We supply machine builders with loading equipment that they fix to their own machines and tables.
We need a six-axis collaborative robot arm, complete with its tool head, to load and unload small parts beside an operator.

1. Volume: 3,000 a year.
2. Payload 5 kg, with its centre up to 100 mm straight out from the tool face. Reach 922 mm, from the shoulder axis to the last wrist axis.
3. Every axis turns at 180°/s and has at least 280° of travel on the bare arm.
4. Repeatability ±0.05 mm.
5. Bare arm at most 25 kg; complete with everything on it, at most 30 kg.
6. The foot takes four M8 on a 132 mm circle. The arm must also go on a table with T-slots 40 mm apart and M6 nuts, within 180 × 240 mm, loose cables aside.
7. Tool face to ISO 9409-1-50-4-M6, with an M12 A-coded eight-pin outlet beside it: 24 V, 1 A.
8. Supply from our cabinet: 48 V through one fixed 10.5 mm cable, 13 A continuous, 32 A for 5 s. Typical draw 260 W.
9. IP54, and easy to wipe clean.
10. If power fails, the loaded arm stays where it is, in any pose.
11. The tool head holds a raw and a finished part at once, up to 1 kg each, with 15 mm of grip travel. It locates parts in 3D, measures distance and senses whether a part is present. Gigabit Ethernet, 24 V and RS-485 reach it from the cabinet.
12. The operator can start hand teaching at the tool end and see the arm's state there.
13. A failed axis drive is exchanged on site without opening its lubricated parts.
14. The maker is a machining and assembly shop for robots. It cannot tool up six different joints, and its fitters work with straight drivers.

The designer's answer:

**Design decisions**

**1. What the shoulder and wrist must hold.** The worst pose is level and stretched. I split the reach as 425 mm upper arm, 395 mm forearm and 102 mm wrist offset. The payload's centre then lies at most 820 + √(102² + 200²) = 1,044 mm from J2, which gives 5 × 9.81 × 1.044 = 51 Nm. The arm's own weight adds about 70 Nm by the mass estimate, so J2 holds about 121 Nm. J3 needs about 53 Nm. J4 carries 5 × 9.81 × 0.224 = 11.0 Nm plus about 1.4 Nm of wrist, so 12.4 Nm.

**2. Two joint sizes.**
- Six large joints lose. Each weighs about 3 kg more than a small one, and three of them in the wrist add some 75 Nm at J2: 196 Nm against a rating of 140.
- Six different joints break the tooling limit.
- So J1 to J3 share a joint 116 mm across, and J4 to J6 one 78 mm across. J3 is stronger than it need be, but the small joint's 14 Nm is far too little there.

**3. A wrist made of repeated tees.** A wrist whose axes all meet would shorten J4's worst lever from 224 to 200 mm, but it needs a fork-shaped link of its own. The offset wrist reuses one T-shaped housing three times and stays under 14 Nm.

**4. Gears without backlash.** A planetary gear with 3 arcminutes of play would let the wrist move 922 × 0.00087 = 0.8 mm when the load reverses. Strain wave gears of 100:1 avoid that.

| | J1–J3 | J4–J6 |
|---|---|---|
| Need at the worst axis | 121 Nm | 12.4 Nm |
| Motor × 100 × ⅔ efficiency | 2.1 Nm → 140 Nm | 0.32 Nm → 21 Nm |
| Joint, rated / peak | 140 / 204 Nm | 14 / 34 Nm |
| Brake × 100 | 250 Nm | 35 Nm |
| Crossed roller output bearing | 20 × 110 × 14 | 11 × 70 × 9 |

In the small joints the gear sets the rating. 180°/s is 30 rpm, so the motors run at 3,000 rpm. A second encoder ring reads the output. One step of 20 bits is 2π × 922 / 2²⁰ = 0.006 mm at full reach.

**5. A closed drive unit that still lets its screws through.** Gear, motor, brake and encoders form a module that is greased and run before it meets the arm. Eight windows pass through its outer race and cases, outside the grease room. The link's screws and a straight driver go through them. The housing then slides over, so no screw shows at a seam. Small joints hold by eight M3 on a 60 mm circle. At 3 kN each and friction 0.15 they grip 8 × 3 × 0.15 × 30 = 108 Nm, against the 34 Nm peak.

**6. Links.**
- Housings, base, elbow and forearm are A356 castings.
- The upper arm is a 6061 tube, 96 mm outside with a 5 mm wall. It is straight, so it needs no casting die. Each end sits on a 35 mm spigot with twelve countersunk M5. At 204 Nm each carries 2 × 204 / (12 × 0.0435) = 0.8 kN.
- Elbow and forearm part at a spigot, so that a driver reaches the wrist's screws through the forearm. Four M6, slanted 45°, are reached through the elbow's mouth. At 9 kN each they press the shoulder home with 4 × 9 × 0.707 = 25.5 kN.

**7. Power inside, tool lines outside.** Supply, CAN and a separate brake line run from board to board through the hollow joints. The bores are 14 and 7.5 mm, so finished plugs of 11.4 and 7.2 mm pass one after another. The tool head's two cables, 6.2 and 6.0 mm, cannot pass a 7.5 mm bore together. They run outside in a conduit of 15.5 mm bore, held on the plate, upper arm and forearm, with loops between.

**8. Sealing and heat.** IP54 rules out open cooling vents. A lip seal closes each turning seam and a foam gasket each cap. The large boards shed heat through a pad and an aluminium spreader into their standoffs.

**9. Foot and table.** The cast base is 149 mm across and bolts straight to the 132 mm circle. For T-slots, a 15 mm plate of 160 × 190 mm goes under it. Its eight M6 screws are sunk 8 mm, so that a flush 2 mm cap closes each pocket. An open pocket would keep dirt in the screw's socket and in the 0.5 mm gap round its head. A cap that is prised out is replaced. The cabinet's cable is clamped on the base floor and plugs in there, so it is changed with the arm unbolted and only the floor off.

**10. Tool end and head.** The tool end carries the M12 outlet, a teach button and a light ring that shows all round. The head has two bought grippers of 50 N and 20 mm travel, a 3D camera, a laser distance sensor and an optical part probe. At friction 0.2 a gripper holds 2 × 0.2 × 50 = 20 N, against 9.8 N for a 1 kg part. With J2, J3 and J4 all turning at 180°/s, the stretched arm flings the part outward with at least π² × (0.425 + 4 × 0.395 + 9 × 0.224) = 39.7 N. Friction can't hold that, so the fingers must be shaped to enclose each part. The head weighs about 2.2 kg, so with two parts it uses 4.2 kg of the payload.

**Making, at 3,000 arms a year**
- Housings, 9,000 of each size: gravity die cast round a sand core, milled from three ends, painted. Elbow and forearm are also cored; the base is drafted so that it needs no sand core.
- Joint cases, plates and flanges: turned 6061. Shafts and cable tubes: turned, hardened and ground where seals run.
- Caps, cap rings, collars, light ring and cable brackets: injection moulded.
- Tool head: laser-cut sheet and plate, sawn and milled bar. The shapes need no dies of their own.
- Bought: motors, gear sets, bearings, brakes, encoders, seals, the plate's screw caps, grippers, sensors and camera.

**Assembly**
1. Build, grease, close, zero and run each joint module.
2. Set J1 on the base and J2 on J1. For each joint, screw down the module, then slide on its housing. Lay each length of bus as its links are joined.
3. Build the wrist from the tool hub inward: J6, J5, J4, then forearm, elbow and J3.
4. Join both halves with the upper arm tube; slide the collars home.
5. Fit and plug the boards; close tool end, base floor and caps.
6. Screw the plate to the table and press in its caps; bolt the arm to it; add tool head, clamps and conduit.

To exchange a drive, first sling or prop the links beyond it, as the arm parts there. Then remove cap, board, cable bracket and housing. Release the brake, turn the windows over the eight screws and undo them.

**Check against the brief**
- Volume: the processes suit 3,000 a year; cost is not worked out.
- Payload: met by calculation, 121 of 140 Nm at J2 and 12.4 of 14 Nm at J4. J4's margin is thin.
- Reach: met, 425 + 395 + 102 = 922 mm.
- Speed: met for each axis. Two large joints at full load and speed draw about 31 A, so the controller must not run all three that way.
- Travel: met for the joints of the bare arm, 320° at J3 and 350° elsewhere. On a table J2 swings only about 210° before the elbow meets the table top. There are no hard stops; software sets the ends.
- Repeatability: to be tested.
- Mass: met by estimate, 22 kg bare and 25.7 kg complete.
- Foot and table: met, 160 × 213 mm including the conduit's clip.
- Tool face and outlet: met, with 24 V at 1.5 A.
- Supply: 260 W is 5.4 A of the 13 A; the draw is to be tested.
- IP54: to be tested on the bare arm; missed in the tool head, where 8 mm key holes and open gaps lead to the wiring. Its plugs and junction block must become sealed types and its bought units IP54, at some cost in weight; room for a sealed block beside the conduit fitting is not yet shown. Wiping clean: met on the links, apart from four screw heads on each cap, and on the plate; missed at the foot's bolt pockets, the eight 6 mm screw pockets in the tool face, the corrugated conduit and its clamps, and the tool head's gaps. Snap-on covers must close the foot's pockets, gaps and clamps, press-in stoppers the tool face's pockets and the cap screws' sockets, and a loose zipped sleeve the conduit between them; a trial must show that it wipes clean at the wrist's tight bend. The foot's covers have to bulge, as the screw heads stand about 3 mm out of its flank; their shape is still to be worked out.
- Holding without power: met by calculation, 250 Nm against 121 and 35 against 12.4.
- Tool head: met for grip travel and sensing, and for its lines from the cabinet: one cable in the conduit brings 24 V and RS-485, the other Gigabit Ethernet. Two 1 kg parts are held at rest by calculation; at full speed and reach the need is missed with plain fingers. Shaped ones have to be worked out from the parts to be loaded, and tested.
- Teaching and state display: met.
- Work beside an operator: open. One axis alone can move the payload at π × 1.044 = 3.3 m/s, and two together faster, so the controller needs safety-rated limits on speed and force. They have to be worked out and measured on the arm, and cost cycle time.
- Exchange on site: met for a drive that still turns with its brake released; the grease room stays closed. A seized one can stop with its windows off the screws; how to free it has to be worked out.
- Maker's limits: met, with two joint sizes for six axes, and straight drivers reach the links' screws through windows, forearm and elbow.

**Weak spots**
- With the tool head on, J5 goes from end to end only after J6 has rolled by 115°, or the camera meets J4's housing. The controller must also keep the head off forearm and table.
- At the ends of J4 and J6 the conduit bends to an estimated 25 mm, tighter than it should in every cycle. This stays open: the wrist loop must be led differently, or J4 and J6 limited with the head on, until conduit and cables keep their permitted bend radius.
- The bus wires twist on short lengths in the wrist; their life is to be tested.

The model below still has the plain fingers, unsealed plugs and open foot pockets, and lacks the sealed junction block, the IP54 bought units, the covers over gaps and clamps, the stoppers, and the conduit's sleeve. I won't release the arm until the fingers, the sealing, the covers, stoppers and sleeve, the conduit's bend, the freeing of a seized drive, and the speed and force limits are settled.

design.py (build123d, millimetres) builds the pieces and their assembly, and ends with product, the parts list, where each made piece names the folder of its shop programs. Part 1 of 4:

FILE: design.py
"""Six-axis collaborative arm, 5 kg payload and 922 mm reach, with its adapter plate, dress pack and tools."""
from collections import defaultdict, namedtuple
from math import cos, pi, radians, sin, sqrt, tan
from types import SimpleNamespace

from build123d import *


# ---------------------------------------------------------------- links and pose
SHOULDER_HEIGHT, UPPER_ARM, FOREARM_REACH, TOOL_REACH = 152, 425, 395, 100
HEADING, LIFT, ELBOW_BEND, WRIST_PITCH, WRIST_YAW, TOOL_ROLL = 57, 58, 75, 30, 43, 10
RATIO, SPEED = 100, 180
ROLL_CLEAR = 115  # J6 rolls the tool head by this much before J5 goes from end to end; else the camera meets J4's housing

UP, DOWN = (Align.CENTER, Align.CENTER, Align.MIN), (Align.CENTER, Align.CENTER, Align.MAX)
PITCH = {2: 0.4, 2.5: 0.45, 3: 0.5, 4: 0.7, 5: 0.8, 6: 1, 8: 1.25, 12: 1, 16: 1.5, 32: 1.5}
CLEAR = {2: 2.4, 2.5: 2.9, 3: 3.4, 4: 4.5, 5: 5.5, 6: 6.6, 8: 9}
HEAD = {2: 3.8, 2.5: 4.5, 3: 5.5, 4: 7, 5: 8.5, 6: 10, 8: 13}
KEY = {2: 1.5, 2.5: 2, 3: 2.5, 4: 3, 5: 4, 6: 5, 8: 6}

# ---------------------------------------------------------------- joint modules
# A module's origin is where its axis meets that of its branch; +z points to the cap, +x along the branch.
# Names that end in _r are radii, and those that end in _z are levels.
# The flexsplines have the catalogue's boss, bore and bolt circle: size 25, 40 / 20 / 8 x M6 on 30; size 14, 23 / 11 / 6 x M4 on 17.
# A socket of the bus: its reference, kind, the middle of its mouth, the way that this faces, and its pins.
Socket = namedtuple("Socket", "ref kind x y angle nets")
SIGNALS = ["CANH", "CANL", "+48V_SAFE"]
LARGE = SimpleNamespace(
    name="Large", r=58, cap_z=65, link_z=-74, branch=64, blend=16, ring_r=48.5, cap_screw_r=53.5,
    room_r=54, branch_room_r=53.5, branch_ring=8.5, ledge=6, web_blend=6, cap_boss_r=3.5,  # housing
    pilot_r=41, pilot=3, link_screw=5, link_screw_r=48.5, link_screw_long=12, link_turn=32, window=0, dowel=5, dowel_long=10, flange=9,  # link face
    tube_bore_r=7, tube_seal=(17, 32, 7), guide=(17, 23, 4), guide_name="6703", liner_r=8,  # cable tube
    race_bore_r=10, race_pitch_r=38, race_pilot_r=42.5, race_r=55, race_z=(-64, -50), roller=4,  # output bearing
    gear=25, cup_z=-59, cup_boss=3, cup_boss_r=20, cup_r=30.5, cup_screw=6, cup_screw_r=15, cup_screw_long=20, cup_screws=8,  # flexspline
    spline_r=42.5, spline_z=(-35, -25), spline_screw=4, spline_screw_r=37.5, spline_screw_long=16, spline_screws=16,  # circular spline
    wave_z=(-35, -26), wave_socket=5, wave_screw=3, wave_screw_r=12.25, wave_screw_long=8,  # wave generator
    split_z=-27, recess_z=-24.5, ledge_z=-17, case_r=44, case_z=21, case_pin=(6, 20),  # cases
    case_screw=4, case_screw_r=50, case_screw_long=40, shell_screw_long=50,  # their screws
    seal=(30, 40, 4), bearing=(30, 42, 7), bearing_name="6806", rear_z=16, flats=28, ring_seat_r=13.5,  # rotor shaft
    stator_r=38, gap_r=24, stack_z=(-11.5, 14.5), winding=4.5, lead_angle=112.5, lead_slot=10, shoulder_r=16.75,  # motor
    brake_z=26, brake_r=36.5, brake=12, disc_r=28, brake_screw=3, brake_screw_r=32.5, brake_screw_long=14, track_r=(15, 22),  # brake and encoders
    post=3, post_r=41, post_flats=5, post_stud=12, board_z=49, board_r=47, notch_r=40, grommet=4,  # drive board
    shaft_sockets=[Socket("J1", "XT30", 22, 10.5, 180, ["GND", "+48V_A"]), Socket("J6", "XT30", 22, -10.5, 180, ["GND", "+48V_B"]), Socket("J8", "GH", 1, 10.3, 0, SIGNALS)],
    branch_sockets=[Socket("J2", "XT30", 11, 22, 0, ["GND", "+48V"]), Socket("J7", "XT30", 11, -22, 0, ["GND", "+48V"]), Socket("J9", "GH", 1, -10.3, 0, SIGNALS)],
    motor_socket=(-26.5, 3), motor_pins=["U", "V", "W", "WINDING", "U", "V", "W", "GND"],  # sockets
    rated=140, peak=204, motor="48 V 660 W 2.1 Nm 13 A", holding=2.5,
    grams=dict(outer=410, inner=265, flex=55, spline=190, wave=160, stator=690, rotor=180, brake=265, disc=40, ring=14, reader=18))
SMALL = SimpleNamespace(
    name="Small", r=39, cap_z=46, link_z=-54, branch=48, blend=11, ring_r=31.5, cap_screw_r=35,
    room_r=35.5, branch_room_r=35, branch_ring=9, ledge=6, web_blend=0, cap_boss_r=3,  # housing
    pilot_r=25, pilot=2, link_screw=3, link_screw_r=30, link_screw_long=8, link_turn=36.5, window=13, dowel=3, dowel_long=8, flange=5.2,  # link face
    tube_bore_r=3.75, tube_seal=(9, 22, 7), guide=(9, 14, 4.5), guide_name="679", liner_r=4.5,  # cable tube
    race_bore_r=5.5, race_pitch_r=22.5, race_pilot_r=25.5, race_r=35, race_z=(-48, -39), roller=2.5,  # output bearing
    gear=14, cup_z=-44.5, cup_boss=2.4, cup_boss_r=11.5, cup_r=17.5, cup_screw=4, cup_screw_r=8.5, cup_screw_long=14, cup_screws=6,  # flexspline
    spline_r=25, spline_z=(-27, -21), spline_screw=2.5, spline_screw_r=22, spline_screw_long=10, spline_screws=12,  # circular spline
    wave_z=(-27.5, -21.5), wave_socket=4, wave_screw=2, wave_screw_r=8, wave_screw_long=6,  # wave generator
    split_z=-24.5, recess_z=-21, ledge_z=-18, case_r=27, case_z=7.5, case_pin=(4, 16),  # cases
    case_screw=3, case_screw_r=32, case_screw_long=25, shell_screw_long=35,  # their screws
    seal=(20, 26, 3), bearing=(20, 27, 4), bearing_name="6704", rear_z=4, flats=18.4, ring_seat_r=9,  # rotor shaft
    stator_r=22.5, gap_r=14, stack_z=(-9.5, 2.5), winding=3, lead_angle=180, lead_slot=8, shoulder_r=11.75,  # motor
    brake_z=10.5, brake_r=20, brake=10, disc_r=14.5, brake_screw=2, brake_screw_r=17.3, brake_screw_long=12, track_r=(10, 13),  # brake and encoders
    post=2.5, post_r=24.6, post_flats=4, post_stud=10, board_z=30.5, board_r=31.5, notch_r=28, grommet=2.5,  # drive board
    shaft_sockets=[Socket("J1", "Nano-Fit", 1, 9, 0, ["GND", "+48V_A"]), Socket("J8", "GH", 9.5, 17, 270, SIGNALS)],
    branch_sockets=[Socket("J2", "XT30", 11, -10.4, 0, ["GND", "+48V"]), Socket("J9", "GH", 20, 7.5, 0, SIGNALS)],
    motor_socket=(-26.5, 0), motor_pins=["WINDING", "U", "V", "W", "GND"],  # sockets
    rated=14, peak=34, motor="48 V 100 W 0.32 Nm 2.5 A", holding=0.35,
    grams=dict(outer=95, inner=62, flex=19, spline=38, wave=38, stator=120, rotor=20, brake=62, disc=8, ring=5, reader=7))

SEAM, EDGE, BRANCH_STEP = 0.5, 0.4, 0.4  # gap between links, broken edge, branch inside its neighbour's outline
FIT, PRESS, BOND = 0.015, 0.005, 0.02  # off a pilot's radius, on a ground bearing seat's, in a bonded seat
DOWEL_FIT, GRIND_STOCK, SEAL_GRIP, SEALANT = 0.02, 0.1, 0.1, 0.2  # dowel holes are reamed under size to hold and over size to slip
SKIRT_PLAY, CAST_STOCK = 0.3, 1.5
WEB_REACH, FLANGE_ROUND = 4, 3  # a blended web runs this far into the bore of the branch's flange, whose rear edge is rounded
RING, CAP_WALL, CAP_RIM, GASKET, REBATE, REBATE_WALL, CAP_BOSS = 3, 1.8, 1.5, 2, 3, 1.2, 14
CAP_SCREW, CAP_SCREW_LONG, CAP_HEAD = 2.5, 10, (5, 1.4)
CAP_FOOT, CAP_FOOT_IN, CAP_FOOT_CORNER, GASKET_PLAY, CAP_BOSS_FLAT = (3.6, 6), 1.2, 0.5, 0.3, 4.5  # a foot under each screw, in a notch of the gasket
GATE_FLAT = 0.7  # on the cap's rim: the gate's vestige stays clear of the housing, outside the sealing face
MARK_D, MARK_LONG, MARK_DEEP = 1.5, 3, 0.4  # zero marks at the seams; each pair meets at mid-travel
RACE_STEP, LIP, SPRING_ROOM, PLATE_PILOT, BRAKE_PILOT, READER_PILOT = 2, 1, 0.8, 1.5, 2, 1
RING_GAP, RING_HUB, RING_HIGH, RING_SCREW, BOARD, GROMMET_HOLE, BOARD_SLOT = 0.5, 3.4, 5.2, 2, 1.6, 8, 4.5
BRACKET_FOOT, BRACKET_POST, BRACKET_EAR, BRACKET_HIGH, SHUT_OFF, BRACKET_SCREWS = (7, 20, 3.5), (4.8, 4.4), (1.6, 2), 16.5, 3.5, [(0, -7), (0, 7)]
GUIDE_SHOULDER, GUIDE_RELIEF = 0.7, 0.5  # the rotor shaft's shoulder meets only the outer ring of the 6703 or 679
TUBE_COLLAR, CUP_WALL, AIR_GAP, SEAM_GLAND, LINER, LINER_RIM = 1, 0.6, 0.4, (1.5, 2.4), 4, 0.5
POST_LONG, SPREADER, HEAT_PAD, SPREADER_BORE_R, SPREADER_GAP, SPREADER_TONGUE = 18, 2.5, 0.5, 33, 40, (-10, -17, -4.5)
MOTOR_PEG, MOTOR_PEGS = 3, [(-0.85, 7.32), (3.85, 7.32)]  # of the large motor's Micro-Fit 3.0 socket
BUS_PEG, BUS_PEGS = 1.7, [(-3.22, -1.25), (-3.22, 1.25)]  # of a Nano-Fit socket
ENCODER_PINS = ["+3V3", "GND", "SCK", "MISO", "CS_MOTOR", "CS_OUTPUT"]
EIGHT = [45 * k for k in range(8)]
TWELVE = [30 * k for k in range(12)]
CORNERS = [45 + 90 * k for k in range(4)]
SHELL_ANGLES, WINDOW_ANGLES = ([a + side for a in CORNERS for side in (-off, off)] for off in (36, 19))
BRAKE_ANGLES, READER_ANGLES, CASE_PIN_ANGLE = [90, 210, 330], [30, 150, 270], 180
for j in (LARGE, SMALL):
    j.neck_r, j.bore_r, j.rim_z = j.r - BRANCH_STEP, j.race_r + SKIRT_PLAY, j.cap_z - RING
    j.cap_rim_r = j.r - REBATE_WALL - 0.2
    j.gasket_r = (j.cap_screw_r - 4.6, j.cap_rim_r)  # it covers the floor of the rebate, whose wall centres it
    j.front_z = j.recess_z + j.seal[2] + LIP
    j.shaft_z, j.seat_r = j.wave_z[1] - j.wave_socket, j.shoulder_r - 0.75
    j.hub_z = j.wave_z[0] - j.wave_screw - 0.5 - j.tube_seal[2]
    j.spline_angles, j.cup_angles = ([360 / count * k for k in range(count)] for count in (j.spline_screws, j.cup_screws))
    j.link_angles, j.dowel_angle, j.window_d = [a - j.link_turn for a in WINDOW_ANGLES], 90 - j.link_turn, HEAD[j.link_screw] + 0.5
    j.plate_z, j.bracket_x = j.brake_z + BRAKE_PILOT, j.case_r - BRACKET_FOOT[0] / 2
    j.encoder_z = j.brake_z + j.brake - READER_PILOT + RING_GAP
    j.shaft_end_z, j.reader_z = j.encoder_z + RING_HUB, j.encoder_z + RING_HIGH + RING_GAP
    j.guide_z, j.output_ring_z = j.shaft_end_z - j.guide[2], j.shaft_end_z + 0.3
    j.tube_r, j.reader_pilot_r, j.lead_r = j.guide[0] / 2, j.track_r[1] + 1.7, j.stator_r - 2 + j.lead_slot / 2
    j.mouth_z = j.link_z - j.pilot - TUBE_COLLAR
    j.collar_z = j.mouth_z + LINER + 1

# ---------------------------------------------------------------- base and adapter plate
PLATE, PLATE_X, PLATE_Y, PLATE_CORNER = 15, 80, 95, 62
TABLE_Z = 7  # the plate's screws reach this far into the table's T-slot nuts
TABLE_CAP = (11, 2)  # diameter and height; it closes the pocket over each of these screws
TABLE_SCREWS = [(x, side * y) for side in (-1, 1) for x, y in ((-17, 83), (23, 83), (63, 83), (63, 62))]
BASE_R, BASE_RIM, BASE_HIGH, BASE_WAIST = 74.5, 17, SHOULDER_HEIGHT + LARGE.link_z, 64
BOLT_R, POCKET_Z, POCKET_APEX, POCKET_ROOT, POCKET_ANGLE = 66, 21, 57, 8, 55  # four M8 on a 132 circle
BOLT_ANGLES, BASE_DOWEL_ANGLES, BASE_DOWEL = [0, 90, 180, 270], [15, 165], 8  # the dowels fit one way only
BOLT_SEAT, BOLT_WASHER = (16, 0.8), (8.4, 15, 1.6)  # the spot face lies under the washer
CABLE_ANGLE, CABLE_Z, CABLE_D, NOTCH, EARTH_ANGLE, EARTH_Z = 225, 8, 10.5, 12, 247, 10
BASE_WALL, BASE_ROOM_HALF, BASE_DECK = 6, 50, 9
FLOOR, FLOOR_HALF, FLOOR_R, SADDLE_R, SADDLE_SPAN, SADDLE_HIGH, SADDLE_GAP, WASHER = 2, 57.5, 71, 46, 10, 17, 1, 0.8
BASE_TURN, TIE_ANGLE, TIE_R = -1, 318, 44  # of the screw circle, and the bracket under the deck that the bus is tied to
EARTH_SPOT = (32.5, 32.5)  # under the base's deck
FLOOR_SCREWS = [(54, -25), (25, 54), (-54, 25), (-25, -54)]

# ---------------------------------------------------------------- upper arm, elbow, forearm
TUBE_R, COLLAR, COLLAR_BAND = 48, 26, 13
TUBE_SEAT_R, TUBE_BORE_R, SPIGOT, SPIGOT_BORE_R, TUBE_SCREW, TUBE_SCREW_Z = 43.5, 43, 35, 36, 5, 10
BEAD, BEAD_LONG = 1.2, 2.5  # the collar's bead lies behind the flange's rim
TUBE_LONG = UPPER_ARM - 2 * (LARGE.branch + LARGE.flange)
BEND_R, FOREARM_R, FOREARM_TAPER, FOREARM_NECK = LARGE.branch, 42, 22, 4
FOREARM_LONG = FOREARM_REACH - BEND_R - SMALL.branch
ELBOW_WALL, FOREARM_WALL, FOREARM_RING, FOREARM_BORE_R, FOREARM_SEAT_R, ELBOW_SOCKET_R, ELBOW_SOCKET, ELBOW_TURN = 4, 4.5, 6, 21.5, 34, 37.5, 8, 17
ELBOW_WEB, ELBOW_WEB_BORE_R, FOREARM_WEB, FOREARM_WEB_BORE_R = 14, 11, 16, 16  # the flanges inside the elbow's seam
DRAW_SCREW, DRAW_SCREW_LONG, DRAW_SCREW_R, DRAW_SLANT, DRAW_SHIFT, DRAW_GRIP = 6, 25, 27, 45, 5, 11

# ---------------------------------------------------------------- tool end; z = 0 is the tool face
TOOL_PILOT_R, TOOL_PILOT, TOOL_RECESS_R, TOOL_RECESS, TOOL_BOLT_R = 31.5, 5, 15.75, 6, 25  # ISO 9409-1-50-4-M6
HUB_Z, LIGHT_Z, PORT_Z, TOOL_SCREW_R = -TOOL_REACH - SMALL.link_z, (-33, -29), -19, 32.5
BUTTON = SimpleNamespace(angle=0, seat_r=37, thread=12, rim_r=7, long=13)
SOCKET = SimpleNamespace(angle=90, seat_r=35.5, thread=16, rim_r=8.75, long=11)
LUG_R, LUG_Z, WINDOW, TOOL_ROOM_R, TOOL_FLOOR_Z, HUB_BORE_R, TOOL_HEAD_Z = 36.5, -36, 8, 28, -12, 20, -16
IO_SOCKET, BUTTON_SOCKET = (-15, -4), (8, -13)  # on the tool board
TOOL_SOCKETS = [SMALL.shaft_sockets[0], Socket("J8", "GH", 1, 17, 0, SIGNALS)]
TOOL_SCREW_ANGLES = [22.5 + a for a in EIGHT]
IO_PINS = ["AI", "AO", "DI0", "DI1", "+24V_OUT", "DO0", "DO1", "GND"]
TOOL_BOARD_R, TOOL_POST_R, TOOL_POST_ANGLES, SPACER, HUB_TURN, LUG_PIN_ANGLE = 27, 23, [67.5, 202.5, 292.5], 3, 50, 212

# ---------------------------------------------------------------- dress pack
CONDUIT_D, CONDUIT_BORE, BAND_WIDE, BAND_WALL, BAND_STEM, BAND_GAP, BAND_EAR, ROUGH_EYE = 21.2, 15.5, 10, 4, 7, 0.8, 10, 18
UPPER_BAND = SimpleNamespace(r=TUBE_R, reach=85, eye_r=14.5, lug=5, x=199, angle=-36, slant=0)
FORE_BAND = SimpleNamespace(r=FOREARM_R, reach=92, eye_r=19, lug=0, x=212, angle=0, slant=20)  # its bore is slanted toward the wrist
CLIP_X, CLIP_SLANT, CLIP_SCREW, CLIP_WIDE, CLIP_WALL, CLIP_REACH = 3, 30, 5, 12, 1, 19  # a P-clip anchors it on the plate's edge behind the base

# ---------------------------------------------------------------- tools; x runs along the bracket
BRACKET_TURN, DECK, DECK_HALF, CHEEK, HOOD = -45, 8, 32, 3, 1.5
FOOT_X, DECK_X, DECK_Z, GLAND_X = (-98, 32), (29, 164), 70, -65
CHEEK_OUTLINE = [(FOOT_X[1], -2), (84, 36), (148, 65), (148, 80), (25, 80), (0, 84), (-10, 66), (-46, 66), (-55, 98), (-128, 98), (-151, 85), (FOOT_X[0], -2)]
FOOT_SCREWS, DECK_SCREWS = (-92, -36, 14), (40, 96, 140)
# A gripper's origin is on the face of its guide, midway between the jaws; +z points along the fingers, and the jaws slide along y. A finger's origin is on top of its jaw.
FINGER, FINGER_SLOT, FINGER_PLAY, FINGER_GRIP, FINGER_SCREWS = 12, 3, 0.2, 11, [(-4, 0), (4, 0)]
JAW_WIDE, JAW_HIGH, GUIDE, GUIDE_HALF = 16, 4, 7, 28
JAW_SHUT, JAW_STROKE, JAW_FOOT, JAW_DEEP, JAW_PLAY, SPINDLE, SPINDLE_Z, SPINDLE_LONG, SPINDLE_LEAD = 6.5, 10, (19, 2.5), 5.5, 0.05, 3, -3, 52, 0.5
UPPER_GRIPPER = SimpleNamespace(name="Gripper", tilt=0, x=102, z=127, body_x=(6, 62), long=42, guide_x=(-12, 30), screws=[(16, 0), (52, 0)], jaw_y=JAW_SHUT + JAW_STROKE,
                                finger="Finger", tip=[(12, -FINGER_SLOT), (17, 7), (12, 15), (-1, 22), (-15, 22), (-20, 3), (-12, -FINGER_SLOT)], corner=3)
LOWER_GRIPPER = SimpleNamespace(name="Slim gripper", tilt=-28, x=-88, z=154, body_x=(-12, 12), long=60, guide_x=(-12, 12), screws=[(2, -17), (7, -56)], jaw_y=JAW_SHUT,
                                finger="Square finger", tip=[(13, -FINGER_SLOT), (13, 25), (-13, 25), (-13, -FINGER_SLOT)], corner=1)
# The distance sensor: a head with a dark window on a plate, and its amplifier beside it.
MOUNT, MOUNT_Y, MOUNT_OUTLINE = 15, -6, [(30, 78), (78, 78), (78, 120), (72, 120), (23, 109), (14, 91)]
SENSOR_Y, SENSOR_OUTLINE = 36, [(47, 81), (78, 81), (81, 100), (71, 119), (42, 114), (40, 95)]
SENSOR_BOSS, SENSOR_BOSS_OUTLINE, SENSOR_RIVETS = 7, [(51, 72), (68, 72), (78, 83), (80, 100), (47, 97)], [(68, 95), (58, 94)]
BEZEL, BEZEL_OUTLINE = 4, [(51, 100), (79, 102), (71, 118), (43, 113)]
PANE, PANE_SUNK, PANE_OUTLINE, LENS = 1, 0.5, [(52, 102), (76, 104), (70, 116), (46, 112)], (57, 16, 113, 16)
AMPLIFIER_X, AMPLIFIER_HALF, AMPLIFIER_Z, AMPLIFIER_STEP, AMPLIFIER_RIVET = (82, 107), 31.5, 119, (90, 2.5), (111, 111)
AMPLIFIER_COVER, AMPLIFIER_COVER_OUTLINE = (32.5, 39), [(82, 81), (107, 81), (117, 108), (114, 117), (106, 120), (82, 115)]
MOUNT_SCREWS, SENSOR_SCREWS, AMPLIFIER_SCREWS = (40, 68), [(50, 103), (68, 103)], [(88, -22), (88, 22)]
GRIPPER_LEAD, SENSOR_LEAD, AMPLIFIER_LEAD, AMPLIFIER_SOCKET, SLIM_LEAD_Y = (136, 0), (60, 18), (95, -9), (95, 9), 18
# A slim optical sensor looks between the square fingers. The origin of its holder lies on the hood, under the lug.
PROBE_X, PROBE_HIGH, PROBE_SLANT, PROBE, PROBE_PITCH, PROBE_ENDS, PROBE_TIP = -120, 11, 20, 5, 0.5, (-9, 11), (3, 6)
PROBE_NUT = (8, 2.5)  # ISO 4035 M5 x 0.5; it locks the barrel against the lug
HOLDER, HOLDER_LUG, HOLDER_TAIL, HOLDER_SCREWS, PROBE_LEAD_X = 10, (8, 5), (28, 5), (13, 23), -82
CAMERA_OUTLINE, CAMERA_DEEP, CAMERA_SCREWS = [(20, 14), (40, 0), (80, 0), (90, 28), (148, 36), (152, 70), (26, 70)], 40, [(45, 50), (100, 58)]
CAMERA_FINS, FIN_PITCH, FIN_GAP = [(50, 14), (122, 44)], 8, 3
CAMERA_LEAD, CAMERA_HOLE, LEAD_HOLE, KEY_HOLE = (62, 40), 18, 12, 8
GLAND, GLAND_NUT, GLAND_LIP = 32, (34, 4), 6  # the conduit's straight fitting, M32 x 1.5
GLAND_R, GLAND_GRIP, GLAND_LONG, TRUMPET_Z, TRUMPET_R = 14, 20, 24, 10, 14  # it grips the conduit inside the head, behind a trumpet mouth
JUNCTION, JUNCTION_X, JUNCTION_SCREWS = (18, 58, 9), -41, [(0, -25), (0, 25)]
JUNCTION_SOCKETS = {"probe": (-18, 3), "upper": (-9, 4), "sensor": (0, 4), "trunk": (9, 5), "lower": (18, 4)}  # place and pins

# ---------------------------------------------------------------- features
# A pattern of holes in a face whose z points out of the metal. kind: drill, tap, ream, flat or sunk; fine: the pitch of a fine thread.
Holes = namedtuple("Holes", "face spots d depth kind head fine", defaults=("drill", None, None))


def around(r, angles):
    return [(r * cos(radians(a)), r * sin(radians(a))) for a in angles]


def top(z):
    return Plane.XY.offset(z)


def under(z):
    return Plane((0, 0, z), (1, 0, 0), (0, 0, -1))


def radial(r, angle, z):
    (x, y), = around(1, [angle])
    return Plane((r * x, r * y, z), (0, 0, 1), (x, y, 0))


def clearance(face, spots, screw, depth, sunk=False):
    return Holes(face, spots, CLEAR[screw], depth, "drill", (HEAD[screw] + 0.5, screw + 0.2) if sunk else None)


def pitch_of(h):
    return h.fine or PITCH.get(h.d)


def pilot_drill(h):
    """Diameter and depth of the drill that goes before a tap or a reamer."""
    if h.kind == "tap":
        return h.d - pitch_of(h), h.depth + 2 * pitch_of(h)
    return (round(h.d, 1) - 0.2, h.depth + 0.6) if h.kind == "ream" else (h.d, h.depth)


def drill(*patterns):
    for h in patterns:
        d, depth = pilot_drill(h)
        with Locations(h.face), Locations(*h.spots):
            Cylinder(h.d / 2, h.depth, align=DOWN, mode=Mode.SUBTRACT)
            if depth > h.depth:
                Cylinder(d / 2, depth, align=DOWN, mode=Mode.SUBTRACT)
            if h.kind == "sunk":
                Cone(0, h.head / 2, h.head / 2, align=DOWN, mode=Mode.SUBTRACT)
            elif h.head:
                Cylinder(h.head[0] / 2, h.head[1], align=DOWN, mode=Mode.SUBTRACT)


def chamfered(points):
    """The corners of an outline; a third number chamfers that corner."""
    out = []
    for before, p, after in zip([points[-1], *points], points, [*points[1:], points[0]]):
        ways = [(Vector(*q[:2]) - Vector(*p[:2])).normalized() * p[2] for q in (before, after)] if len(p) > 2 else [Vector()]
        out += [(p[0] + way.X, p[1] + way.Y) for way in ways]
    return out


def outline(points, plane=Plane.XY, corner=0):
    with BuildSketch(mode=Mode.PRIVATE) as sketch:
        with BuildLine():
            Polyline(*chamfered(points), close=True)
        make_face()
        if corner:
            fillet(sketch.vertices(), corner)
    return plane * sketch.sketch


def turn(points, mode=Mode.ADD):
    revolve(outline(points, Plane.XZ), Axis.Z, mode=mode)


def band(inner, outer, z0, z1):
    return [(inner, z0), (outer, z0), (outer, z1), (inner, z1)]


def hexagon(flats, plane):
    return outline(around(flats / sqrt(3), range(0, 360, 60)), plane)


def link_holes(j, face, depth):
    """The face that a joint's output is screwed to: eight threads and a dowel."""
    return [Holes(face, around(j.link_screw_r, j.link_angles), j.link_screw, depth, "tap"),
            Holes(face, around(j.link_screw_r, [j.dowel_angle]), j.dowel - DOWEL_FIT, j.dowel_long / 2, "ream")]


def flange_holes(j, z):
    """Their mates in a flange whose upper face is at z."""
    return [clearance(top(z), around(j.link_screw_r, j.link_angles), j.link_screw, j.flange + 1, sunk=True),
            Holes(top(z), around(j.link_screw_r, [j.dowel_angle]), j.dowel + DOWEL_FIT, j.flange + 1, "ream")]


def case_pin_hole(j, face, fit, depth):
    """One dowel clocks gear case, motor case and housing"""
    return Holes(face, around(j.case_screw_r, [CASE_PIN_ANGLE]), j.case_pin[0] + fit, depth, "ream")


def windows(j):
    """Through outer race, gear case and motor case, outside the grease room: the link's screws and their driver pass the closed module"""
    with BuildSketch(top(j.race_z[0]), mode=Mode.PRIVATE) as sketch:
        if j.window:
            for angle in WINDOW_ANGLES:
                SlotArc(Edge.make_circle(j.link_screw_r, Plane.XY, angle - j.window / 2, angle + j.window / 2), j.window_d)
        else:
            with Locations(*around(j.link_screw_r, WINDOW_ANGLES)):
                Circle(j.window_d / 2)
    extrude(sketch.sketch, j.ledge_z - j.race_z[0], dir=(0, 0, 1), mode=Mode.SUBTRACT)


def socket(face, r, deep):
    lead_in = [(0, 0), (r + EDGE, 0), (r, -EDGE), (r, -deep), (0, -deep)]
    revolve(face * outline(lead_in, Plane.XZ), Axis(face.origin, face.z_dir), mode=Mode.SUBTRACT)


def pilot_bore(j, face):
    socket(face, j.pilot_r, j.pilot + 1)


def zero_mark(face, r, angle):
    return Holes(face, around(r + MARK_D / 2 - MARK_DEEP, [angle]), MARK_D, MARK_LONG, "mark")


# ---------------------------------------------------------------- housings, caps and rings
def branch_face(j, x=None):
    return radial(j.branch if x is None else x, 0, 0)


def tee(j, stock=0):
    """A barrel and its branch, joined by a blend that is tight in the crotch and wide on the flanks."""
    hoops, count, crotch = [], 96, 3
    for u in (0, 0.25, 0.5, 0.75, 1):
        points = []
        for c, s in around(1, [-360 * k / count for k in range(count)]):
            wide, y = crotch + j.blend * s * s, (j.r - 0.1) * s
            crease = Vector(sqrt(j.r ** 2 - (j.neck_r * s) ** 2), j.neck_r * s, j.neck_r * c)
            foot = Vector(sqrt(j.r ** 2 - y ** 2), y, (j.neck_r + wide) * c)
            points.append(foot * (1 - u) ** 2 + crease * 2 * u * (1 - u) + (crease + Vector(wide, 0, 0)) * u * u)
        hoops.append(Wire(Edge.make_spline(points, periodic=True, parameters=list(range(count + 1)))))
    low = j.link_z + SEAM - stock
    barrel = Solid.make_cylinder(j.r, j.rim_z + stock - low, Plane((0, 0, low), (-1, 0, 0), (0, 0, 1))).faces()
    end = Face(Wire.make_circle(j.neck_r, branch_face(j, j.branch + stock)))
    return Solid(Shell([barrel.filter_by(GeomType.CYLINDER)[0].make_holes(hoops[:1]), *barrel.filter_by(GeomType.PLANE),
                        *Shell.make_loft(hoops).faces(), Face.make_surface_from_curves(hoops[-1].edge(), end.edge()), end]))


def ledge_web(j):
    """The ledge runs on as a web to the walls and the flange of the branch; in a large housing it blends into the flange's bore"""
    back, thick = j.branch - j.branch_ring, j.ledge + 0.5
    with BuildPart(mode=Mode.PRIVATE) as web:
        with BuildSketch(top(j.ledge_z)):
            with Locations((back + (WEB_REACH if j.web_blend else 0.5), 0)):
                Rectangle(3 * j.r, 2 * j.r, align=(Align.MAX, Align.CENTER))
            Circle(j.case_r - CAST_STOCK, mode=Mode.SUBTRACT)
        extrude(amount=thick)
        if j.web_blend:
            with BuildPart() as flange:
                with BuildSketch(branch_face(j, back)):
                    Rectangle(2 * j.r, 2 * j.r)
                    Circle(j.pilot_r - CAST_STOCK, mode=Mode.SUBTRACT)
                extrude(amount=WEB_REACH)
                fillet(flange.edges().filter_by(GeomType.CIRCLE).sort_by(Axis.X)[0], FLANGE_ROUND)
            corners = web.edges().filter_by_position(Axis.X, back - 0.1, back + WEB_REACH - 0.1).filter_by_position(Axis.Y, 1 - j.r, j.r - 1)
            fillet(corners.filter_by_position(Axis.Z, j.ledge_z - 0.1, j.ledge_z + thick + 0.1), j.web_blend)
    return web.part


def housing_room(j, past=1, stock=0):
    """The hollow as cast, round the ledge that the module is screwed to and the cap's four bosses"""
    low, high, web = j.link_z - past, j.rim_z + past, ledge_web(j)
    with BuildPart(mode=Mode.PRIVATE) as room:
        turn([(0, low), (j.bore_r - CAST_STOCK, low), (j.bore_r - CAST_STOCK, j.ledge_z + 1), (j.room_r, j.ledge_z + 1), (j.room_r, high), (0, high)])
        with Locations(branch_face(j, 0)):
            Cylinder(j.branch_room_r, j.branch - j.branch_ring, align=UP)
            fillet(room.edges().filter_by(GeomType.CIRCLE).sort_by(Axis.X)[-1], 1.4)
            Cylinder(j.pilot_r - CAST_STOCK, j.branch + past, align=UP)
        add(web, mode=Mode.SUBTRACT)
        if stock:
            turn(band(j.case_r - CAST_STOCK, j.bore_r - 0.5, j.ledge_z - stock, j.ledge_z), Mode.SUBTRACT)
        with BuildSketch(top(j.rim_z - CAP_BOSS)), PolarLocations(j.cap_screw_r, 4, CORNERS[0]):
            SlotCenterToCenter(CAP_BOSS_FLAT, 2 * j.cap_boss_r, rotation=90)
        extrude(amount=CAP_BOSS + (stock or past), mode=Mode.SUBTRACT)
    return room.part


def housing_holes(j):
    head = HEAD[j.case_screw] + 0.5
    return dict(
        output=[Holes(under(j.ledge_z), around(j.case_screw_r, SHELL_ANGLES), 1.2 * j.case_screw, j.ledge + 1),
                case_pin_hole(j, under(j.ledge_z), DOWEL_FIT, j.ledge + 1), zero_mark(under(j.link_z + SEAM), j.r, 90)],
        cap=[Holes(top(j.ledge_z + j.ledge + 1), around(j.case_screw_r, SHELL_ANGLES), head, 1, "flat"),
             Holes(top(j.rim_z - REBATE), around(j.cap_screw_r, CORNERS), CAP_SCREW, 7, "tap")],
        branch=[*link_holes(j, branch_face(j), j.branch_ring + 2), zero_mark(branch_face(j), j.neck_r, 270)])


def housing_bore(j):
    """The seam seal's track, the ledge and the motor's seat"""
    low = j.link_z + SEAM
    return [(j.bore_r + 0.6, low), (j.bore_r, low + 0.6), (j.bore_r, j.ledge_z), (j.case_r, j.ledge_z), (j.case_r, j.ledge_z + j.ledge + 1)]


def housing(j):
    skin, room, bore = tee(j), housing_room(j), housing_bore(j)
    with BuildPart() as part:
        add(skin)
        add(room, mode=Mode.SUBTRACT)
        turn([(0, bore[0][1]), *bore, (0, bore[-1][1])], Mode.SUBTRACT)
        turn(band(0, j.r - REBATE_WALL, j.rim_z - REBATE, j.rim_z), Mode.SUBTRACT)
        pilot_bore(j, branch_face(j))
        for patterns in housing_holes(j).values():
            drill(*patterns)
    return part.part


def cap_profile(j):
    crown, rim, low = j.ring_r - 0.2, j.cap_rim_r, j.rim_z - CAP_RIM
    return [(0, j.cap_z - CAP_WALL), (crown - CAP_WALL - 0.1, j.cap_z - CAP_WALL, 0.4), (crown - CAP_WALL + 0.1, low), (rim, low), (rim, j.rim_z),
            (crown, j.rim_z), (crown - 0.1, j.cap_z, 0.5), (0, j.cap_z)]


def cap_foot():
    """A U round the screw; it stands on the floor of the rebate and carries the screw's pull"""
    with BuildPart(mode=Mode.PRIVATE) as foot:
        with BuildSketch() as sketch:
            with Locations((-CAP_FOOT_IN, 0)):
                Rectangle(*CAP_FOOT, align=(Align.MIN, Align.CENTER))
                SlotCenterToCenter(2 * CAP_FOOT_IN, CLEAR[CAP_SCREW], mode=Mode.SUBTRACT)
            tips, _, back = sketch.vertices().group_by(Axis.X)
            fillet(tips + back, CAP_FOOT_CORNER)
        extrude(amount=REBATE - CAP_RIM)
        draft(foot.faces().filter_by(Plane.XY, reverse=True), Plane.XY, 1)
    return foot.part


def cap(j):
    foot = cap_foot()
    with BuildPart() as part:
        turn(cap_profile(j))
        with Locations(under(j.rim_z - CAP_RIM)), PolarLocations(j.cap_screw_r, 4, CORNERS[0]):
            add(foot)
        split(bisect_by=Plane.YZ.offset(j.cap_rim_r - GATE_FLAT), keep=Keep.BOTTOM)
        drill(Holes(top(j.rim_z), around(j.cap_screw_r, CORNERS), CAP_SCREW + 0.2, CAP_RIM))
    return part.part


def cap_ring(j):
    with BuildPart() as part:
        turn([(j.ring_r, j.rim_z), (j.r, j.rim_z), (j.r - 0.1, j.cap_z, 0.8), (j.ring_r - 0.1, j.cap_z)])
        drill(Holes(top(j.cap_z), around(j.cap_screw_r, CORNERS), CAP_SCREW + 0.2, RING, "drill", CAP_HEAD))
    return part.part


def cap_gasket(j):
    """Soft closed-cell EPDM, squeezed 25% by 0.04 MPa; the glass-filled ring stops on the housing's rim, and bows under 0.1 between its screws"""
    with BuildPart() as part:
        turn(band(*j.gasket_r, 0, GASKET))
        with BuildSketch(), PolarLocations(j.cap_screw_r - CAP_FOOT_IN - GASKET_PLAY, 4, CORNERS[0]):
            RectangleRounded(2 * CAP_FOOT[0], CAP_FOOT[1] + 2 * GASKET_PLAY, CAP_FOOT_CORNER + GASKET_PLAY, align=(Align.MIN, Align.CENTER))
        extrude(amount=GASKET, mode=Mode.SUBTRACT)
    return part.part


# ---------------------------------------------------------------- base
BASE_FACE = Plane(top(BASE_HIGH).location * Rot(0, 0, BASE_TURN))
CLIP_SEAT = Plane((CLIP_X, PLATE_Y, PLATE / 2), (0, 0, 1), (0, 1, 0))
BASE_TIE = Rot(0, 0, TIE_ANGLE) * Pos(TIE_R, 0, 0) * under(BASE_HIGH - BASE_DECK).location


def plate_outline():
    return outline([(-PLATE_X, -PLATE_Y, PLATE_CORNER), (PLATE_X, -PLATE_Y), (PLATE_X, PLATE_Y), (-PLATE_X, PLATE_Y, PLATE_CORNER)], corner=5)


def plate_holes():
    face = top(PLATE)
    return [Holes(face, around(BOLT_R, BOLT_ANGLES), 8, PLATE + 2.5, "tap"), Holes(face, around(BOLT_R, BASE_DOWEL_ANGLES), BASE_DOWEL - DOWEL_FIT, BASE_DOWEL, "ream"),
            Holes(face, TABLE_SCREWS, CLEAR[6], PLATE + 1, "drill", (TABLE_CAP[0], 6 + TABLE_CAP[1]))]


def clip_hole():
    return Holes(CLIP_SEAT, [(0, 0)], CLIP_SCREW, 12, "tap")


def make_adapter_plate():
    with BuildPart() as part:
        extrude(plate_outline(), PLATE, dir=(0, 0, 1))
        chamfer(part.edges().group_by(Axis.Z)[-1], EDGE)
        drill(*plate_holes(), clip_hole())
    return part.part


def floor_outline(play=0):
    with BuildSketch(mode=Mode.PRIVATE) as sketch:
        Rectangle(2 * (FLOOR_HALF + play), 2 * (FLOOR_HALF + play))
        Circle(FLOOR_R + play, mode=Mode.INTERSECT)
        fillet(sketch.vertices(), 10 + play)
    return sketch.sketch


def base_skin(stock=0):
    """A flared foot with four V-shaped bolt pockets."""
    wide = 30 * tan(radians(POCKET_ANGLE))
    with BuildPart(mode=Mode.PRIVATE) as skin:
        with BuildSketch(Plane.XZ) as side:
            Polygon((0, -stock), (BASE_R + stock / 30, -stock), (BASE_R - BASE_RIM / 30, BASE_RIM), (LARGE.neck_r + (BASE_HIGH - BASE_WAIST) / 30, BASE_WAIST),
                    (LARGE.neck_r - stock / 30, BASE_HIGH + stock), (0, BASE_HIGH + stock), align=None)
            fillet(side.vertices().filter_by_position(Axis.Y, BASE_RIM - 1, BASE_RIM + 1), 15)
            fillet(side.vertices().filter_by_position(Axis.Y, BASE_WAIST - 1, BASE_WAIST + 1), 50)
        revolve(axis=Axis.Z)
        for angle in BOLT_ANGLES:
            loft([outline([(POCKET_APEX, 0), (POCKET_APEX + 30, -wide), (POCKET_APEX + 30, wide)], Plane(Rot(0, 0, angle) * Pos(-lean, 0, z)), POCKET_ROOT)
                  for lean, z in ((-0.5, POCKET_Z), (0.9, BASE_HIGH))], mode=Mode.SUBTRACT)
    return skin.part


def base_room(past=1):
    deck = BASE_HIGH - BASE_DECK
    with BuildPart(mode=Mode.PRIVATE) as room:
        turn([(0, -past), (BASE_R - BASE_WALL + past / 15, -past), (BASE_R - BASE_WALL - 1, 15), (LARGE.r - BASE_WALL, deck), (0, deck)])
        with BuildSketch(top(-past)):
            Rectangle(*[2 * (BASE_ROOM_HALF + past * tan(radians(2)))] * 2)
        extrude(amount=BASE_HIGH + past, taper=2, mode=Mode.INTERSECT)
        mouth = LARGE.pilot_r - CAST_STOCK
        turn([(0, deck), (mouth, deck), (mouth - (BASE_DECK + past) / 25, BASE_HIGH + past), (0, BASE_HIGH + past)])
    return room.part


def base_holes():
    flipped = lambda spots: [(x, -y) for x, y in spots]
    return dict(
        foot=[Holes(under(0), around(BOLT_R, BOLT_ANGLES), CLEAR[8], POCKET_Z + 1),
              Holes(under(0), flipped(around(BOLT_R, BASE_DOWEL_ANGLES)), BASE_DOWEL + DOWEL_FIT, BASE_DOWEL + 1, "ream"),
              Holes(under(FLOOR), flipped(FLOOR_SCREWS), 3, 7, "tap")],
        deck=[*link_holes(LARGE, BASE_FACE, BASE_DECK + 2), Holes(top(BASE_HIGH), [EARTH_SPOT], 4, BASE_DECK + 2, "tap"), zero_mark(top(BASE_HIGH), LARGE.neck_r, 270),
              Holes(top(BASE_HIGH), [tuple((BASE_TIE * Pos(*p)).position)[:2] for p in BRACKET_SCREWS], 2.5, BASE_DECK + 1, "tap"),
              Holes(top(BASE_HIGH), around(BOLT_R, BOLT_ANGLES), BOLT_SEAT[0], BASE_HIGH - POCKET_Z + BOLT_SEAT[1], "mark")],
        earth=[Holes(radial(BASE_R, EARTH_ANGLE, EARTH_Z), [(0, 0)], 4, 10.5, "tap", (10, 1))])


def make_base():
    skin, room = base_skin(), base_room()
    with BuildPart() as part:
        add(skin)
        add(room, mode=Mode.SUBTRACT)
        extrude(floor_outline(0.3), FLOOR, mode=Mode.SUBTRACT)
        with BuildSketch(radial(BASE_R + 1, CABLE_ANGLE, 0)):
            SlotCenterToCenter(2 * CABLE_Z, NOTCH)
        extrude(amount=-2 * BASE_WALL, mode=Mode.SUBTRACT)
        pilot_bore(LARGE, top(BASE_HIGH))
        for patterns in base_holes().values():
            drill(*patterns)
    return part.part


def floor_holes():
    saddle = [tuple((Rot(0, 0, CABLE_ANGLE) * Pos(SADDLE_R, y)).position)[:2] for y in (-SADDLE_SPAN, SADDLE_SPAN)]
    return [Holes(under(0), [(x, -y) for x, y in spots], CLEAR[3], FLOOR + 1, "sunk", 6.8) for spots in (FLOOR_SCREWS, saddle)]


def make_base_floor():
    with BuildPart() as part:
        extrude(floor_outline(), FLOOR)
        drill(*floor_holes())
    return part.part


# ---------------------------------------------------------------- upper arm
def tube_flange_profile():
    j, end = LARGE, LARGE.flange + SPIGOT
    return [(SPIGOT_BORE_R, -j.pilot, EDGE), (j.pilot_r - FIT, -j.pilot, EDGE), (j.pilot_r - FIT, 0), (j.race_r - BEAD, 0), (j.race_r - BEAD, BEAD_LONG),
            (j.race_r, BEAD_LONG), (j.race_r, j.flange, 1), (TUBE_SEAT_R - FIT, j.flange), (TUBE_SEAT_R - FIT, end, 1), (SPIGOT_BORE_R, end, EDGE)]


def tube_flange_holes():
    return [Holes(radial(TUBE_SEAT_R, a, LARGE.flange + TUBE_SCREW_Z), [(0, 0)], TUBE_SCREW, 10, "tap") for a in TWELVE]


def make_tube_flange():
    with BuildPart() as part:
        turn(tube_flange_profile())
        drill(*flange_holes(LARGE, LARGE.flange), *tube_flange_holes())
    return part.part


def arm_tube_profile():
    seat = SPIGOT + 1
    return [(TUBE_SEAT_R, 0, EDGE), (TUBE_R, 0), (TUBE_R, TUBE_LONG), (TUBE_SEAT_R, TUBE_LONG, EDGE), (TUBE_SEAT_R, TUBE_LONG - seat),
            (TUBE_BORE_R, TUBE_LONG - seat - 1), (TUBE_BORE_R, seat + 1), (TUBE_SEAT_R, seat)]


def arm_tube_holes():
    return [Holes(radial(TUBE_R, a, z), [(0, 0)], CLEAR[TUBE_SCREW], 7, "sunk", 11.3) for z in (TUBE_SCREW_Z, TUBE_LONG - TUBE_SCREW_Z) for a in TWELVE]


def make_upper_arm_tube():
    with BuildPart() as part:
        turn(arm_tube_profile())
        drill(*arm_tube_holes())
    return part.part


def collar_profile():
    grip = LARGE.race_r
    return [(grip - BEAD, 0), (LARGE.neck_r, 0), (LARGE.neck_r - 0.3, COLLAR_BAND), (TUBE_R + 3, COLLAR), (TUBE_R, COLLAR), (TUBE_R + 0.1, COLLAR - 1.2),
            (grip - 0.2, COLLAR_BAND - 1), (grip, BEAD_LONG), (grip - BEAD, BEAD_LONG)]


def make_collar():
    with BuildPart() as part:
        turn(collar_profile())
    return part.part


# ---------------------------------------------------------------- elbow and forearm
ELBOW_END, ELBOW_FACE = radial(BEND_R, 0, 0), Plane(top(BEND_R).location * Rot(0, 0, ELBOW_TURN))
ELBOW_FLOOR = ELBOW_END.offset(-ELBOW_SOCKET - SEAM)
WRIST_FACE = Plane((0, 0, FOREARM_LONG), (-1, 0, 0), (0, 0, -1))  # the branch of J4, in the forearm
ELBOW_PIN = around(SMALL.link_screw_r, [CORNERS[1] + SMALL.link_turn])


def draw_faces(back=0):
    """Four screws draw the forearm onto its shoulder. They slant so that a straight driver reaches them through the elbow's mouth,
    and lie between the ways to the wrist's screws. Each face is square to its screw, so far back from the spigot's end"""
    (up, out), = around(1, [DRAW_SLANT])
    return [Plane((x + DRAW_SHIFT, y, -ELBOW_SOCKET), (0, 1, 0), (up, 0, -out)).offset(back) for x, y in around(DRAW_SCREW_R, [a + SMALL.link_turn for a in EIGHT[::2]])]


def bend(wall=0):
    """A quarter bend that narrows from the large housing to the forearm."""
    with BuildPart(mode=Mode.PRIVATE) as body:
        for k in range(7):
            t = k / 6
            c, s = cos(t * pi / 2), sin(t * pi / 2)
            with BuildSketch(Plane((BEND_R * (1 - c), 0, BEND_R * (1 - s)), (c, 0, s), (s, 0, -c))):
                Circle(LARGE.neck_r + (FOREARM_R - LARGE.neck_r) * t * t * (3 - 2 * t) - wall)
        loft()
    return body.part


def elbow_room(past=1):
    hollow = bend(ELBOW_WALL)
    with BuildPart(mode=Mode.PRIVATE) as room:
        add(hollow)
        split(bisect_by=top(BEND_R - LARGE.branch_ring), keep=Keep.BOTTOM)
        split(bisect_by=ELBOW_END.offset(-ELBOW_SOCKET - ELBOW_WEB), keep=Keep.BOTTOM)
        for r, deep, face in ((LARGE.pilot_r - CAST_STOCK, LARGE.branch_ring + 1.5, top(BEND_R)), (ELBOW_SOCKET_R - CAST_STOCK, ELBOW_SOCKET - 1, ELBOW_END),
                              (ELBOW_WEB_BORE_R, ELBOW_SOCKET + ELBOW_WEB + 1, ELBOW_END)):
            with Locations(face.offset(past)):
                Cylinder(r, past + deep, align=DOWN)
    return room.part

def elbow_holes():
    free, slanted = 30, lambda back: [Plane(ELBOW_END.location * face.location) for face in draw_faces(back)]
    return dict(joint=[*link_holes(LARGE, ELBOW_FACE, LARGE.branch_ring + 1.6), zero_mark(top(BEND_R), LARGE.neck_r, 90)],
                socket=[Holes(ELBOW_FLOOR, ELBOW_PIN, LARGE.dowel - DOWEL_FIT, LARGE.dowel_long / 2, "ream")],
                seats=[Holes(face, [(0, 0)], HEAD[DRAW_SCREW] + 1, free, "flat") for face in slanted(DRAW_GRIP + free)],
                shanks=[Holes(face.reverse(), [(0, 0)], CLEAR[DRAW_SCREW], DRAW_GRIP + 4, "flat") for face in slanted(-3)])


def make_elbow():
    skin, room = bend(), elbow_room()
    with BuildPart() as part:
        add(skin)
        add(room, mode=Mode.SUBTRACT)
        pilot_bore(LARGE, top(BEND_R))
        socket(ELBOW_END, ELBOW_SOCKET_R, ELBOW_SOCKET + SEAM)
        for patterns in elbow_holes().values():
            drill(*patterns)
    return part.part


def forearm_outside():
    neck = FOREARM_LONG - FOREARM_NECK
    return [(FOREARM_R, 0, EDGE), (FOREARM_R, neck - FOREARM_TAPER), (SMALL.neck_r, neck), (SMALL.neck_r, FOREARM_LONG, EDGE)]


def forearm_inside():
    """As cast"""
    far, wall, web = FOREARM_LONG - FOREARM_RING - CAST_STOCK, FOREARM_WALL, FOREARM_WEB - ELBOW_SOCKET
    return [(FOREARM_SEAT_R, far), (SMALL.neck_r - wall, far - 1), (FOREARM_R - wall, far - FOREARM_TAPER), (FOREARM_R - wall, web, wall),
            (FOREARM_WEB_BORE_R, web, 1), (FOREARM_WEB_BORE_R, -ELBOW_SOCKET)]


def forearm_holes():
    """The wrist's screws and their driver pass through the flange at the elbow end."""
    j, far, spot = SMALL, top(FOREARM_LONG), CLEAR[DRAW_SCREW] / 2
    screws, pins = ([(-x, y) for x, y in around(j.link_screw_r, angles)] for angles in (j.link_angles, [j.dowel_angle]))
    return dict(elbow=[Holes(WRIST_FACE.offset(FOREARM_LONG + ELBOW_SOCKET), around(j.link_screw_r, j.link_angles), j.window_d + 0.5, FOREARM_WEB + 1),
                       Holes(under(-ELBOW_SOCKET), [(x, -y) for x, y in ELBOW_PIN], LARGE.dowel + DOWEL_FIT, LARGE.dowel_long / 2 + 1, "ream")],
                slanted=[*(Holes(face, [(0, 0)], CLEAR[DRAW_SCREW], 2 * spot + 1, "flat") for face in draw_faces(spot + 0.8)),
                         *(Holes(face, [(0, 0)], DRAW_SCREW, 2 * DRAW_SCREW, "tap") for face in draw_faces(-spot - 0.2))],
                wrist=[clearance(far, screws, j.link_screw, FOREARM_RING + 1), Holes(far, pins, j.dowel + DOWEL_FIT, FOREARM_RING + 1, "ream"), zero_mark(far, j.neck_r, 270)])


def make_forearm():
    spigot, pilot, seat, far = ELBOW_SOCKET_R - BOND, SMALL.pilot_r - FIT, FOREARM_LONG - FOREARM_RING, FOREARM_LONG + SMALL.pilot
    with BuildPart() as part:
        turn([(spigot, -ELBOW_SOCKET, EDGE), (spigot, 0), *forearm_outside(), (pilot, FOREARM_LONG), (pilot, far, EDGE),
              (FOREARM_BORE_R, far), (FOREARM_BORE_R, seat), (FOREARM_SEAT_R, seat), *forearm_inside()])
        for patterns in forearm_holes().values():
            drill(*patterns)
    return part.part


# ---------------------------------------------------------------- tool end
HUB_FACE = Plane(under(HUB_Z).location * Rot(0, 0, HUB_TURN))


def tool_hub_profile():
    j, floor = SMALL, HUB_Z + SMALL.pilot + 1
    return [(j.pilot_r, HUB_Z, EDGE), (j.r, HUB_Z, EDGE), (j.r, LIGHT_Z[0]), (LUG_R, LIGHT_Z[0], 0.3), (LUG_R, LUG_Z), (HUB_BORE_R, LUG_Z, EDGE), (HUB_BORE_R, floor), (j.pilot_r, floor)]


def tool_hub_holes():
    return [*link_holes(SMALL, HUB_FACE, 7), zero_mark(under(HUB_Z), SMALL.r, 270), Holes(top(LUG_Z), around(TOOL_SCREW_R, TOOL_SCREW_ANGLES), 3, 6.5, "tap"),
            Holes(top(LUG_Z), around(TOOL_POST_R, TOOL_POST_ANGLES), 2.5, 8, "tap"),
            Holes(top(LUG_Z), around(TOOL_SCREW_R, [LUG_PIN_ANGLE]), SMALL.dowel - DOWEL_FIT, SMALL.dowel_long / 2, "ream")]


def make_tool_hub():
    with BuildPart() as part:
        turn(tool_hub_profile())
        drill(*tool_hub_holes())
    return part.part


def tool_flange_profile():
    return [(0, TOOL_FLOOR_Z), (TOOL_ROOM_R, TOOL_FLOOR_Z), (TOOL_ROOM_R, LUG_Z, EDGE), (LUG_R - FIT, LUG_Z, 0.3), (LUG_R - FIT, LIGHT_Z[1]), (SMALL.r, LIGHT_Z[1]),
            (SMALL.r, -TOOL_PILOT, 0.8), (TOOL_PILOT_R - FIT, -TOOL_PILOT), (TOOL_PILOT_R - FIT, 0, EDGE), (TOOL_RECESS_R, 0, EDGE), (TOOL_RECESS_R, -TOOL_RECESS), (0, -TOOL_RECESS)]


def tool_flange_holes():
    return [Holes(top(0), around(TOOL_BOLT_R, CORNERS), 6, 8, "tap"), Holes(top(0), around(TOOL_BOLT_R, [0]), 6, 6, "ream"),
            Holes(top(0), around(TOOL_SCREW_R, TOOL_SCREW_ANGLES), 6, -TOOL_HEAD_Z, "mark"), clearance(top(TOOL_HEAD_Z), around(TOOL_SCREW_R, TOOL_SCREW_ANGLES), 3, TOOL_HEAD_Z - LUG_Z + 1)]


def lug_pin_hole():
    return Holes(under(LUG_Z), around(TOOL_SCREW_R, [-LUG_PIN_ANGLE]), SMALL.dowel + DOWEL_FIT, SMALL.dowel_long / 2 + 1, "ream")


def tool_ports():  # M12 x 1 and M16 x 1.5
    return [Holes(radial(SMALL.r, p.angle, PORT_Z), [(0, 0)], p.thread, 15, "tap", (2 * p.rim_r + 0.5, SMALL.r - p.seat_r)) for p in (BUTTON, SOCKET)]


def make_tool_flange():
    with BuildPart() as part:
        turn(tool_flange_profile())
        with Locations(top(LIGHT_Z[1])), PolarLocations(TOOL_SCREW_R, 8):
            Box(16, WINDOW, LIGHT_Z[1] - LUG_Z, align=DOWN, mode=Mode.SUBTRACT)
        drill(*tool_flange_holes(), lug_pin_hole(), *tool_ports())
    return part.part


def light_ring_profile():
    return [(LUG_R + 0.2, LIGHT_Z[0]), (SMALL.r, LIGHT_Z[0]), (SMALL.r - 0.1, LIGHT_Z[1] - SEALANT), (LUG_R + 0.1, LIGHT_Z[1] - SEALANT)]


def make_light_ring():
    """Eight light guides reach in through the flange's windows, each to the face of a side-emitting LED"""
    with BuildPart() as part:
        turn(light_ring_profile())
        with BuildSketch(top(LIGHT_Z[0])), PolarLocations(TOOL_BOARD_R + 0.3, 8):
            Rectangle(LUG_R + 0.5 - TOOL_BOARD_R, WINDOW - 2 * SEALANT, align=(Align.MIN, Align.CENTER))
        extrude(amount=LIGHT_Z[1] - SEALANT - LIGHT_Z[0], taper=1)
    return part.part


# ---------------------------------------------------------------- made pieces of a joint module
def output_flange_profile(j):
    low, rim, spigot, seat, collar = j.link_z - j.pilot, j.link_z + j.flange, j.cup_z + j.cup_boss - 0.5, j.tube_r + BOND, j.race_bore_r + BOND
    return [(collar, low, EDGE), (j.pilot_r - FIT, low, EDGE), (j.pilot_r - FIT, j.link_z), (j.race_r, j.link_z, EDGE), (j.race_r, rim, EDGE), (j.race_pitch_r - 2, rim),
            (j.race_pitch_r - 2, j.race_z[0]), (j.race_bore_r - FIT, j.race_z[0]), (j.race_bore_r - FIT, spigot, 0.3), (seat, spigot), (seat, j.collar_z, 0.3), (collar, j.collar_z)]


def seal_groove(j):
    middle, (deep, wide) = j.link_z + j.flange / 2, SEAM_GLAND
    return j.bore_r - deep, middle - wide / 2, middle + wide / 2


def output_flange_holes(j):
    through = j.race_z[0] - j.link_z + j.pilot + 2 * PITCH[j.cup_screw]
    return [*flange_holes(j, j.link_z + j.flange), Holes(top(j.race_z[0]), around(j.cup_screw_r, j.cup_angles), j.cup_screw, through, "tap")]


def output_flange(j):
    floor, z0, z1 = seal_groove(j)
    with BuildPart() as part:
        turn(output_flange_profile(j))
        turn(band(floor, j.r, z0, z1), Mode.SUBTRACT)
        drill(*output_flange_holes(j))
    return part.part


def cable_tube_profile(j, stock=0):
    """Bonded in the output flange; it is hardened and ground for the tube seal, and its end lies in a bearing under the code ring.
    The liner lies flush in its mouth, so that the plugs of the bus pass one after the other."""
    track, end, floor = j.tube_r - PRESS + stock, j.encoder_z + RING_HIGH + RING_HUB, j.mouth_z + LINER
    return [(j.liner_r, j.mouth_z, 0.3), (j.race_bore_r, j.mouth_z), (j.race_bore_r, j.collar_z), (track, j.collar_z), (track, end, 0.2),
            (j.tube_bore_r, end, 0.3), (j.tube_bore_r, floor), (j.liner_r, floor)]


def cable_tube(j):
    with BuildPart() as part:
        turn(cable_tube_profile(j))
    return part.part


def gear_case_profile(j):
    low, roof, bore = j.race_z[1] - RACE_STEP, j.race_z[1] + 0.7, j.cup_r + 2
    return [(j.race_pilot_r, low, EDGE), (j.race_r, low, EDGE), (j.race_r, j.split_z, EDGE), (j.spline_r, j.split_z, EDGE),
            (j.spline_r, j.spline_z[0]), (bore, j.spline_z[0]), (bore, roof), (j.race_pilot_r, roof)]


def gear_case_holes(j):
    return [clearance(top(j.split_z), around(j.case_screw_r, CORNERS + SHELL_ANGLES), j.case_screw, j.split_z - j.race_z[1] + RACE_STEP + 0.5),
            Holes(top(j.spline_z[0]), around(j.spline_screw_r, j.spline_angles), j.spline_screw, 2 * j.spline_screw, "tap"),
            case_pin_hole(j, top(j.split_z), -DOWEL_FIT, (j.case_pin[1] + j.split_z - j.ledge_z) / 2)]


def gear_case(j):
    with BuildPart() as part:
        turn(gear_case_profile(j))
        windows(j)
        drill(*gear_case_holes(j))
    return part.part


def motor_case_profile(j):
    seal, seat, floor, stator = j.seal[1] / 2, j.bearing[1] / 2 + BOND, j.front_z + j.bearing[2], j.stator_r + BOND
    return [(j.spline_r, j.split_z, EDGE), (j.race_r, j.split_z, EDGE), (j.race_r, j.ledge_z, EDGE), (j.case_r - FIT, j.ledge_z), (j.case_r - FIT, j.case_z, EDGE),
            (stator, j.case_z, EDGE), (stator, j.stack_z[0]), (j.stator_r - 1, j.stack_z[0]), (j.stator_r - 1, floor), (seat, floor, EDGE), (seat, j.front_z),
            (seal - 1, j.front_z), (seal - 1, j.front_z - LIP), (seal, j.front_z - LIP), (seal, j.recess_z, EDGE), (j.spline_r, j.recess_z)]


def motor_case_grooves(j):
    """Room for the heads of the circular spline's screws, and for the winding where it reaches below the bearing's upper face."""
    floor, winding = j.front_z + j.bearing[2], j.stack_z[0] - j.winding - 0.5
    return [(j.cup_r, j.spline_r - 0.5, j.recess_z, j.spline_z[1] + j.spline_screw + 0.5), *[(j.gap_r + 0.5, j.stator_r - 1, floor, winding)] * (winding < floor)]
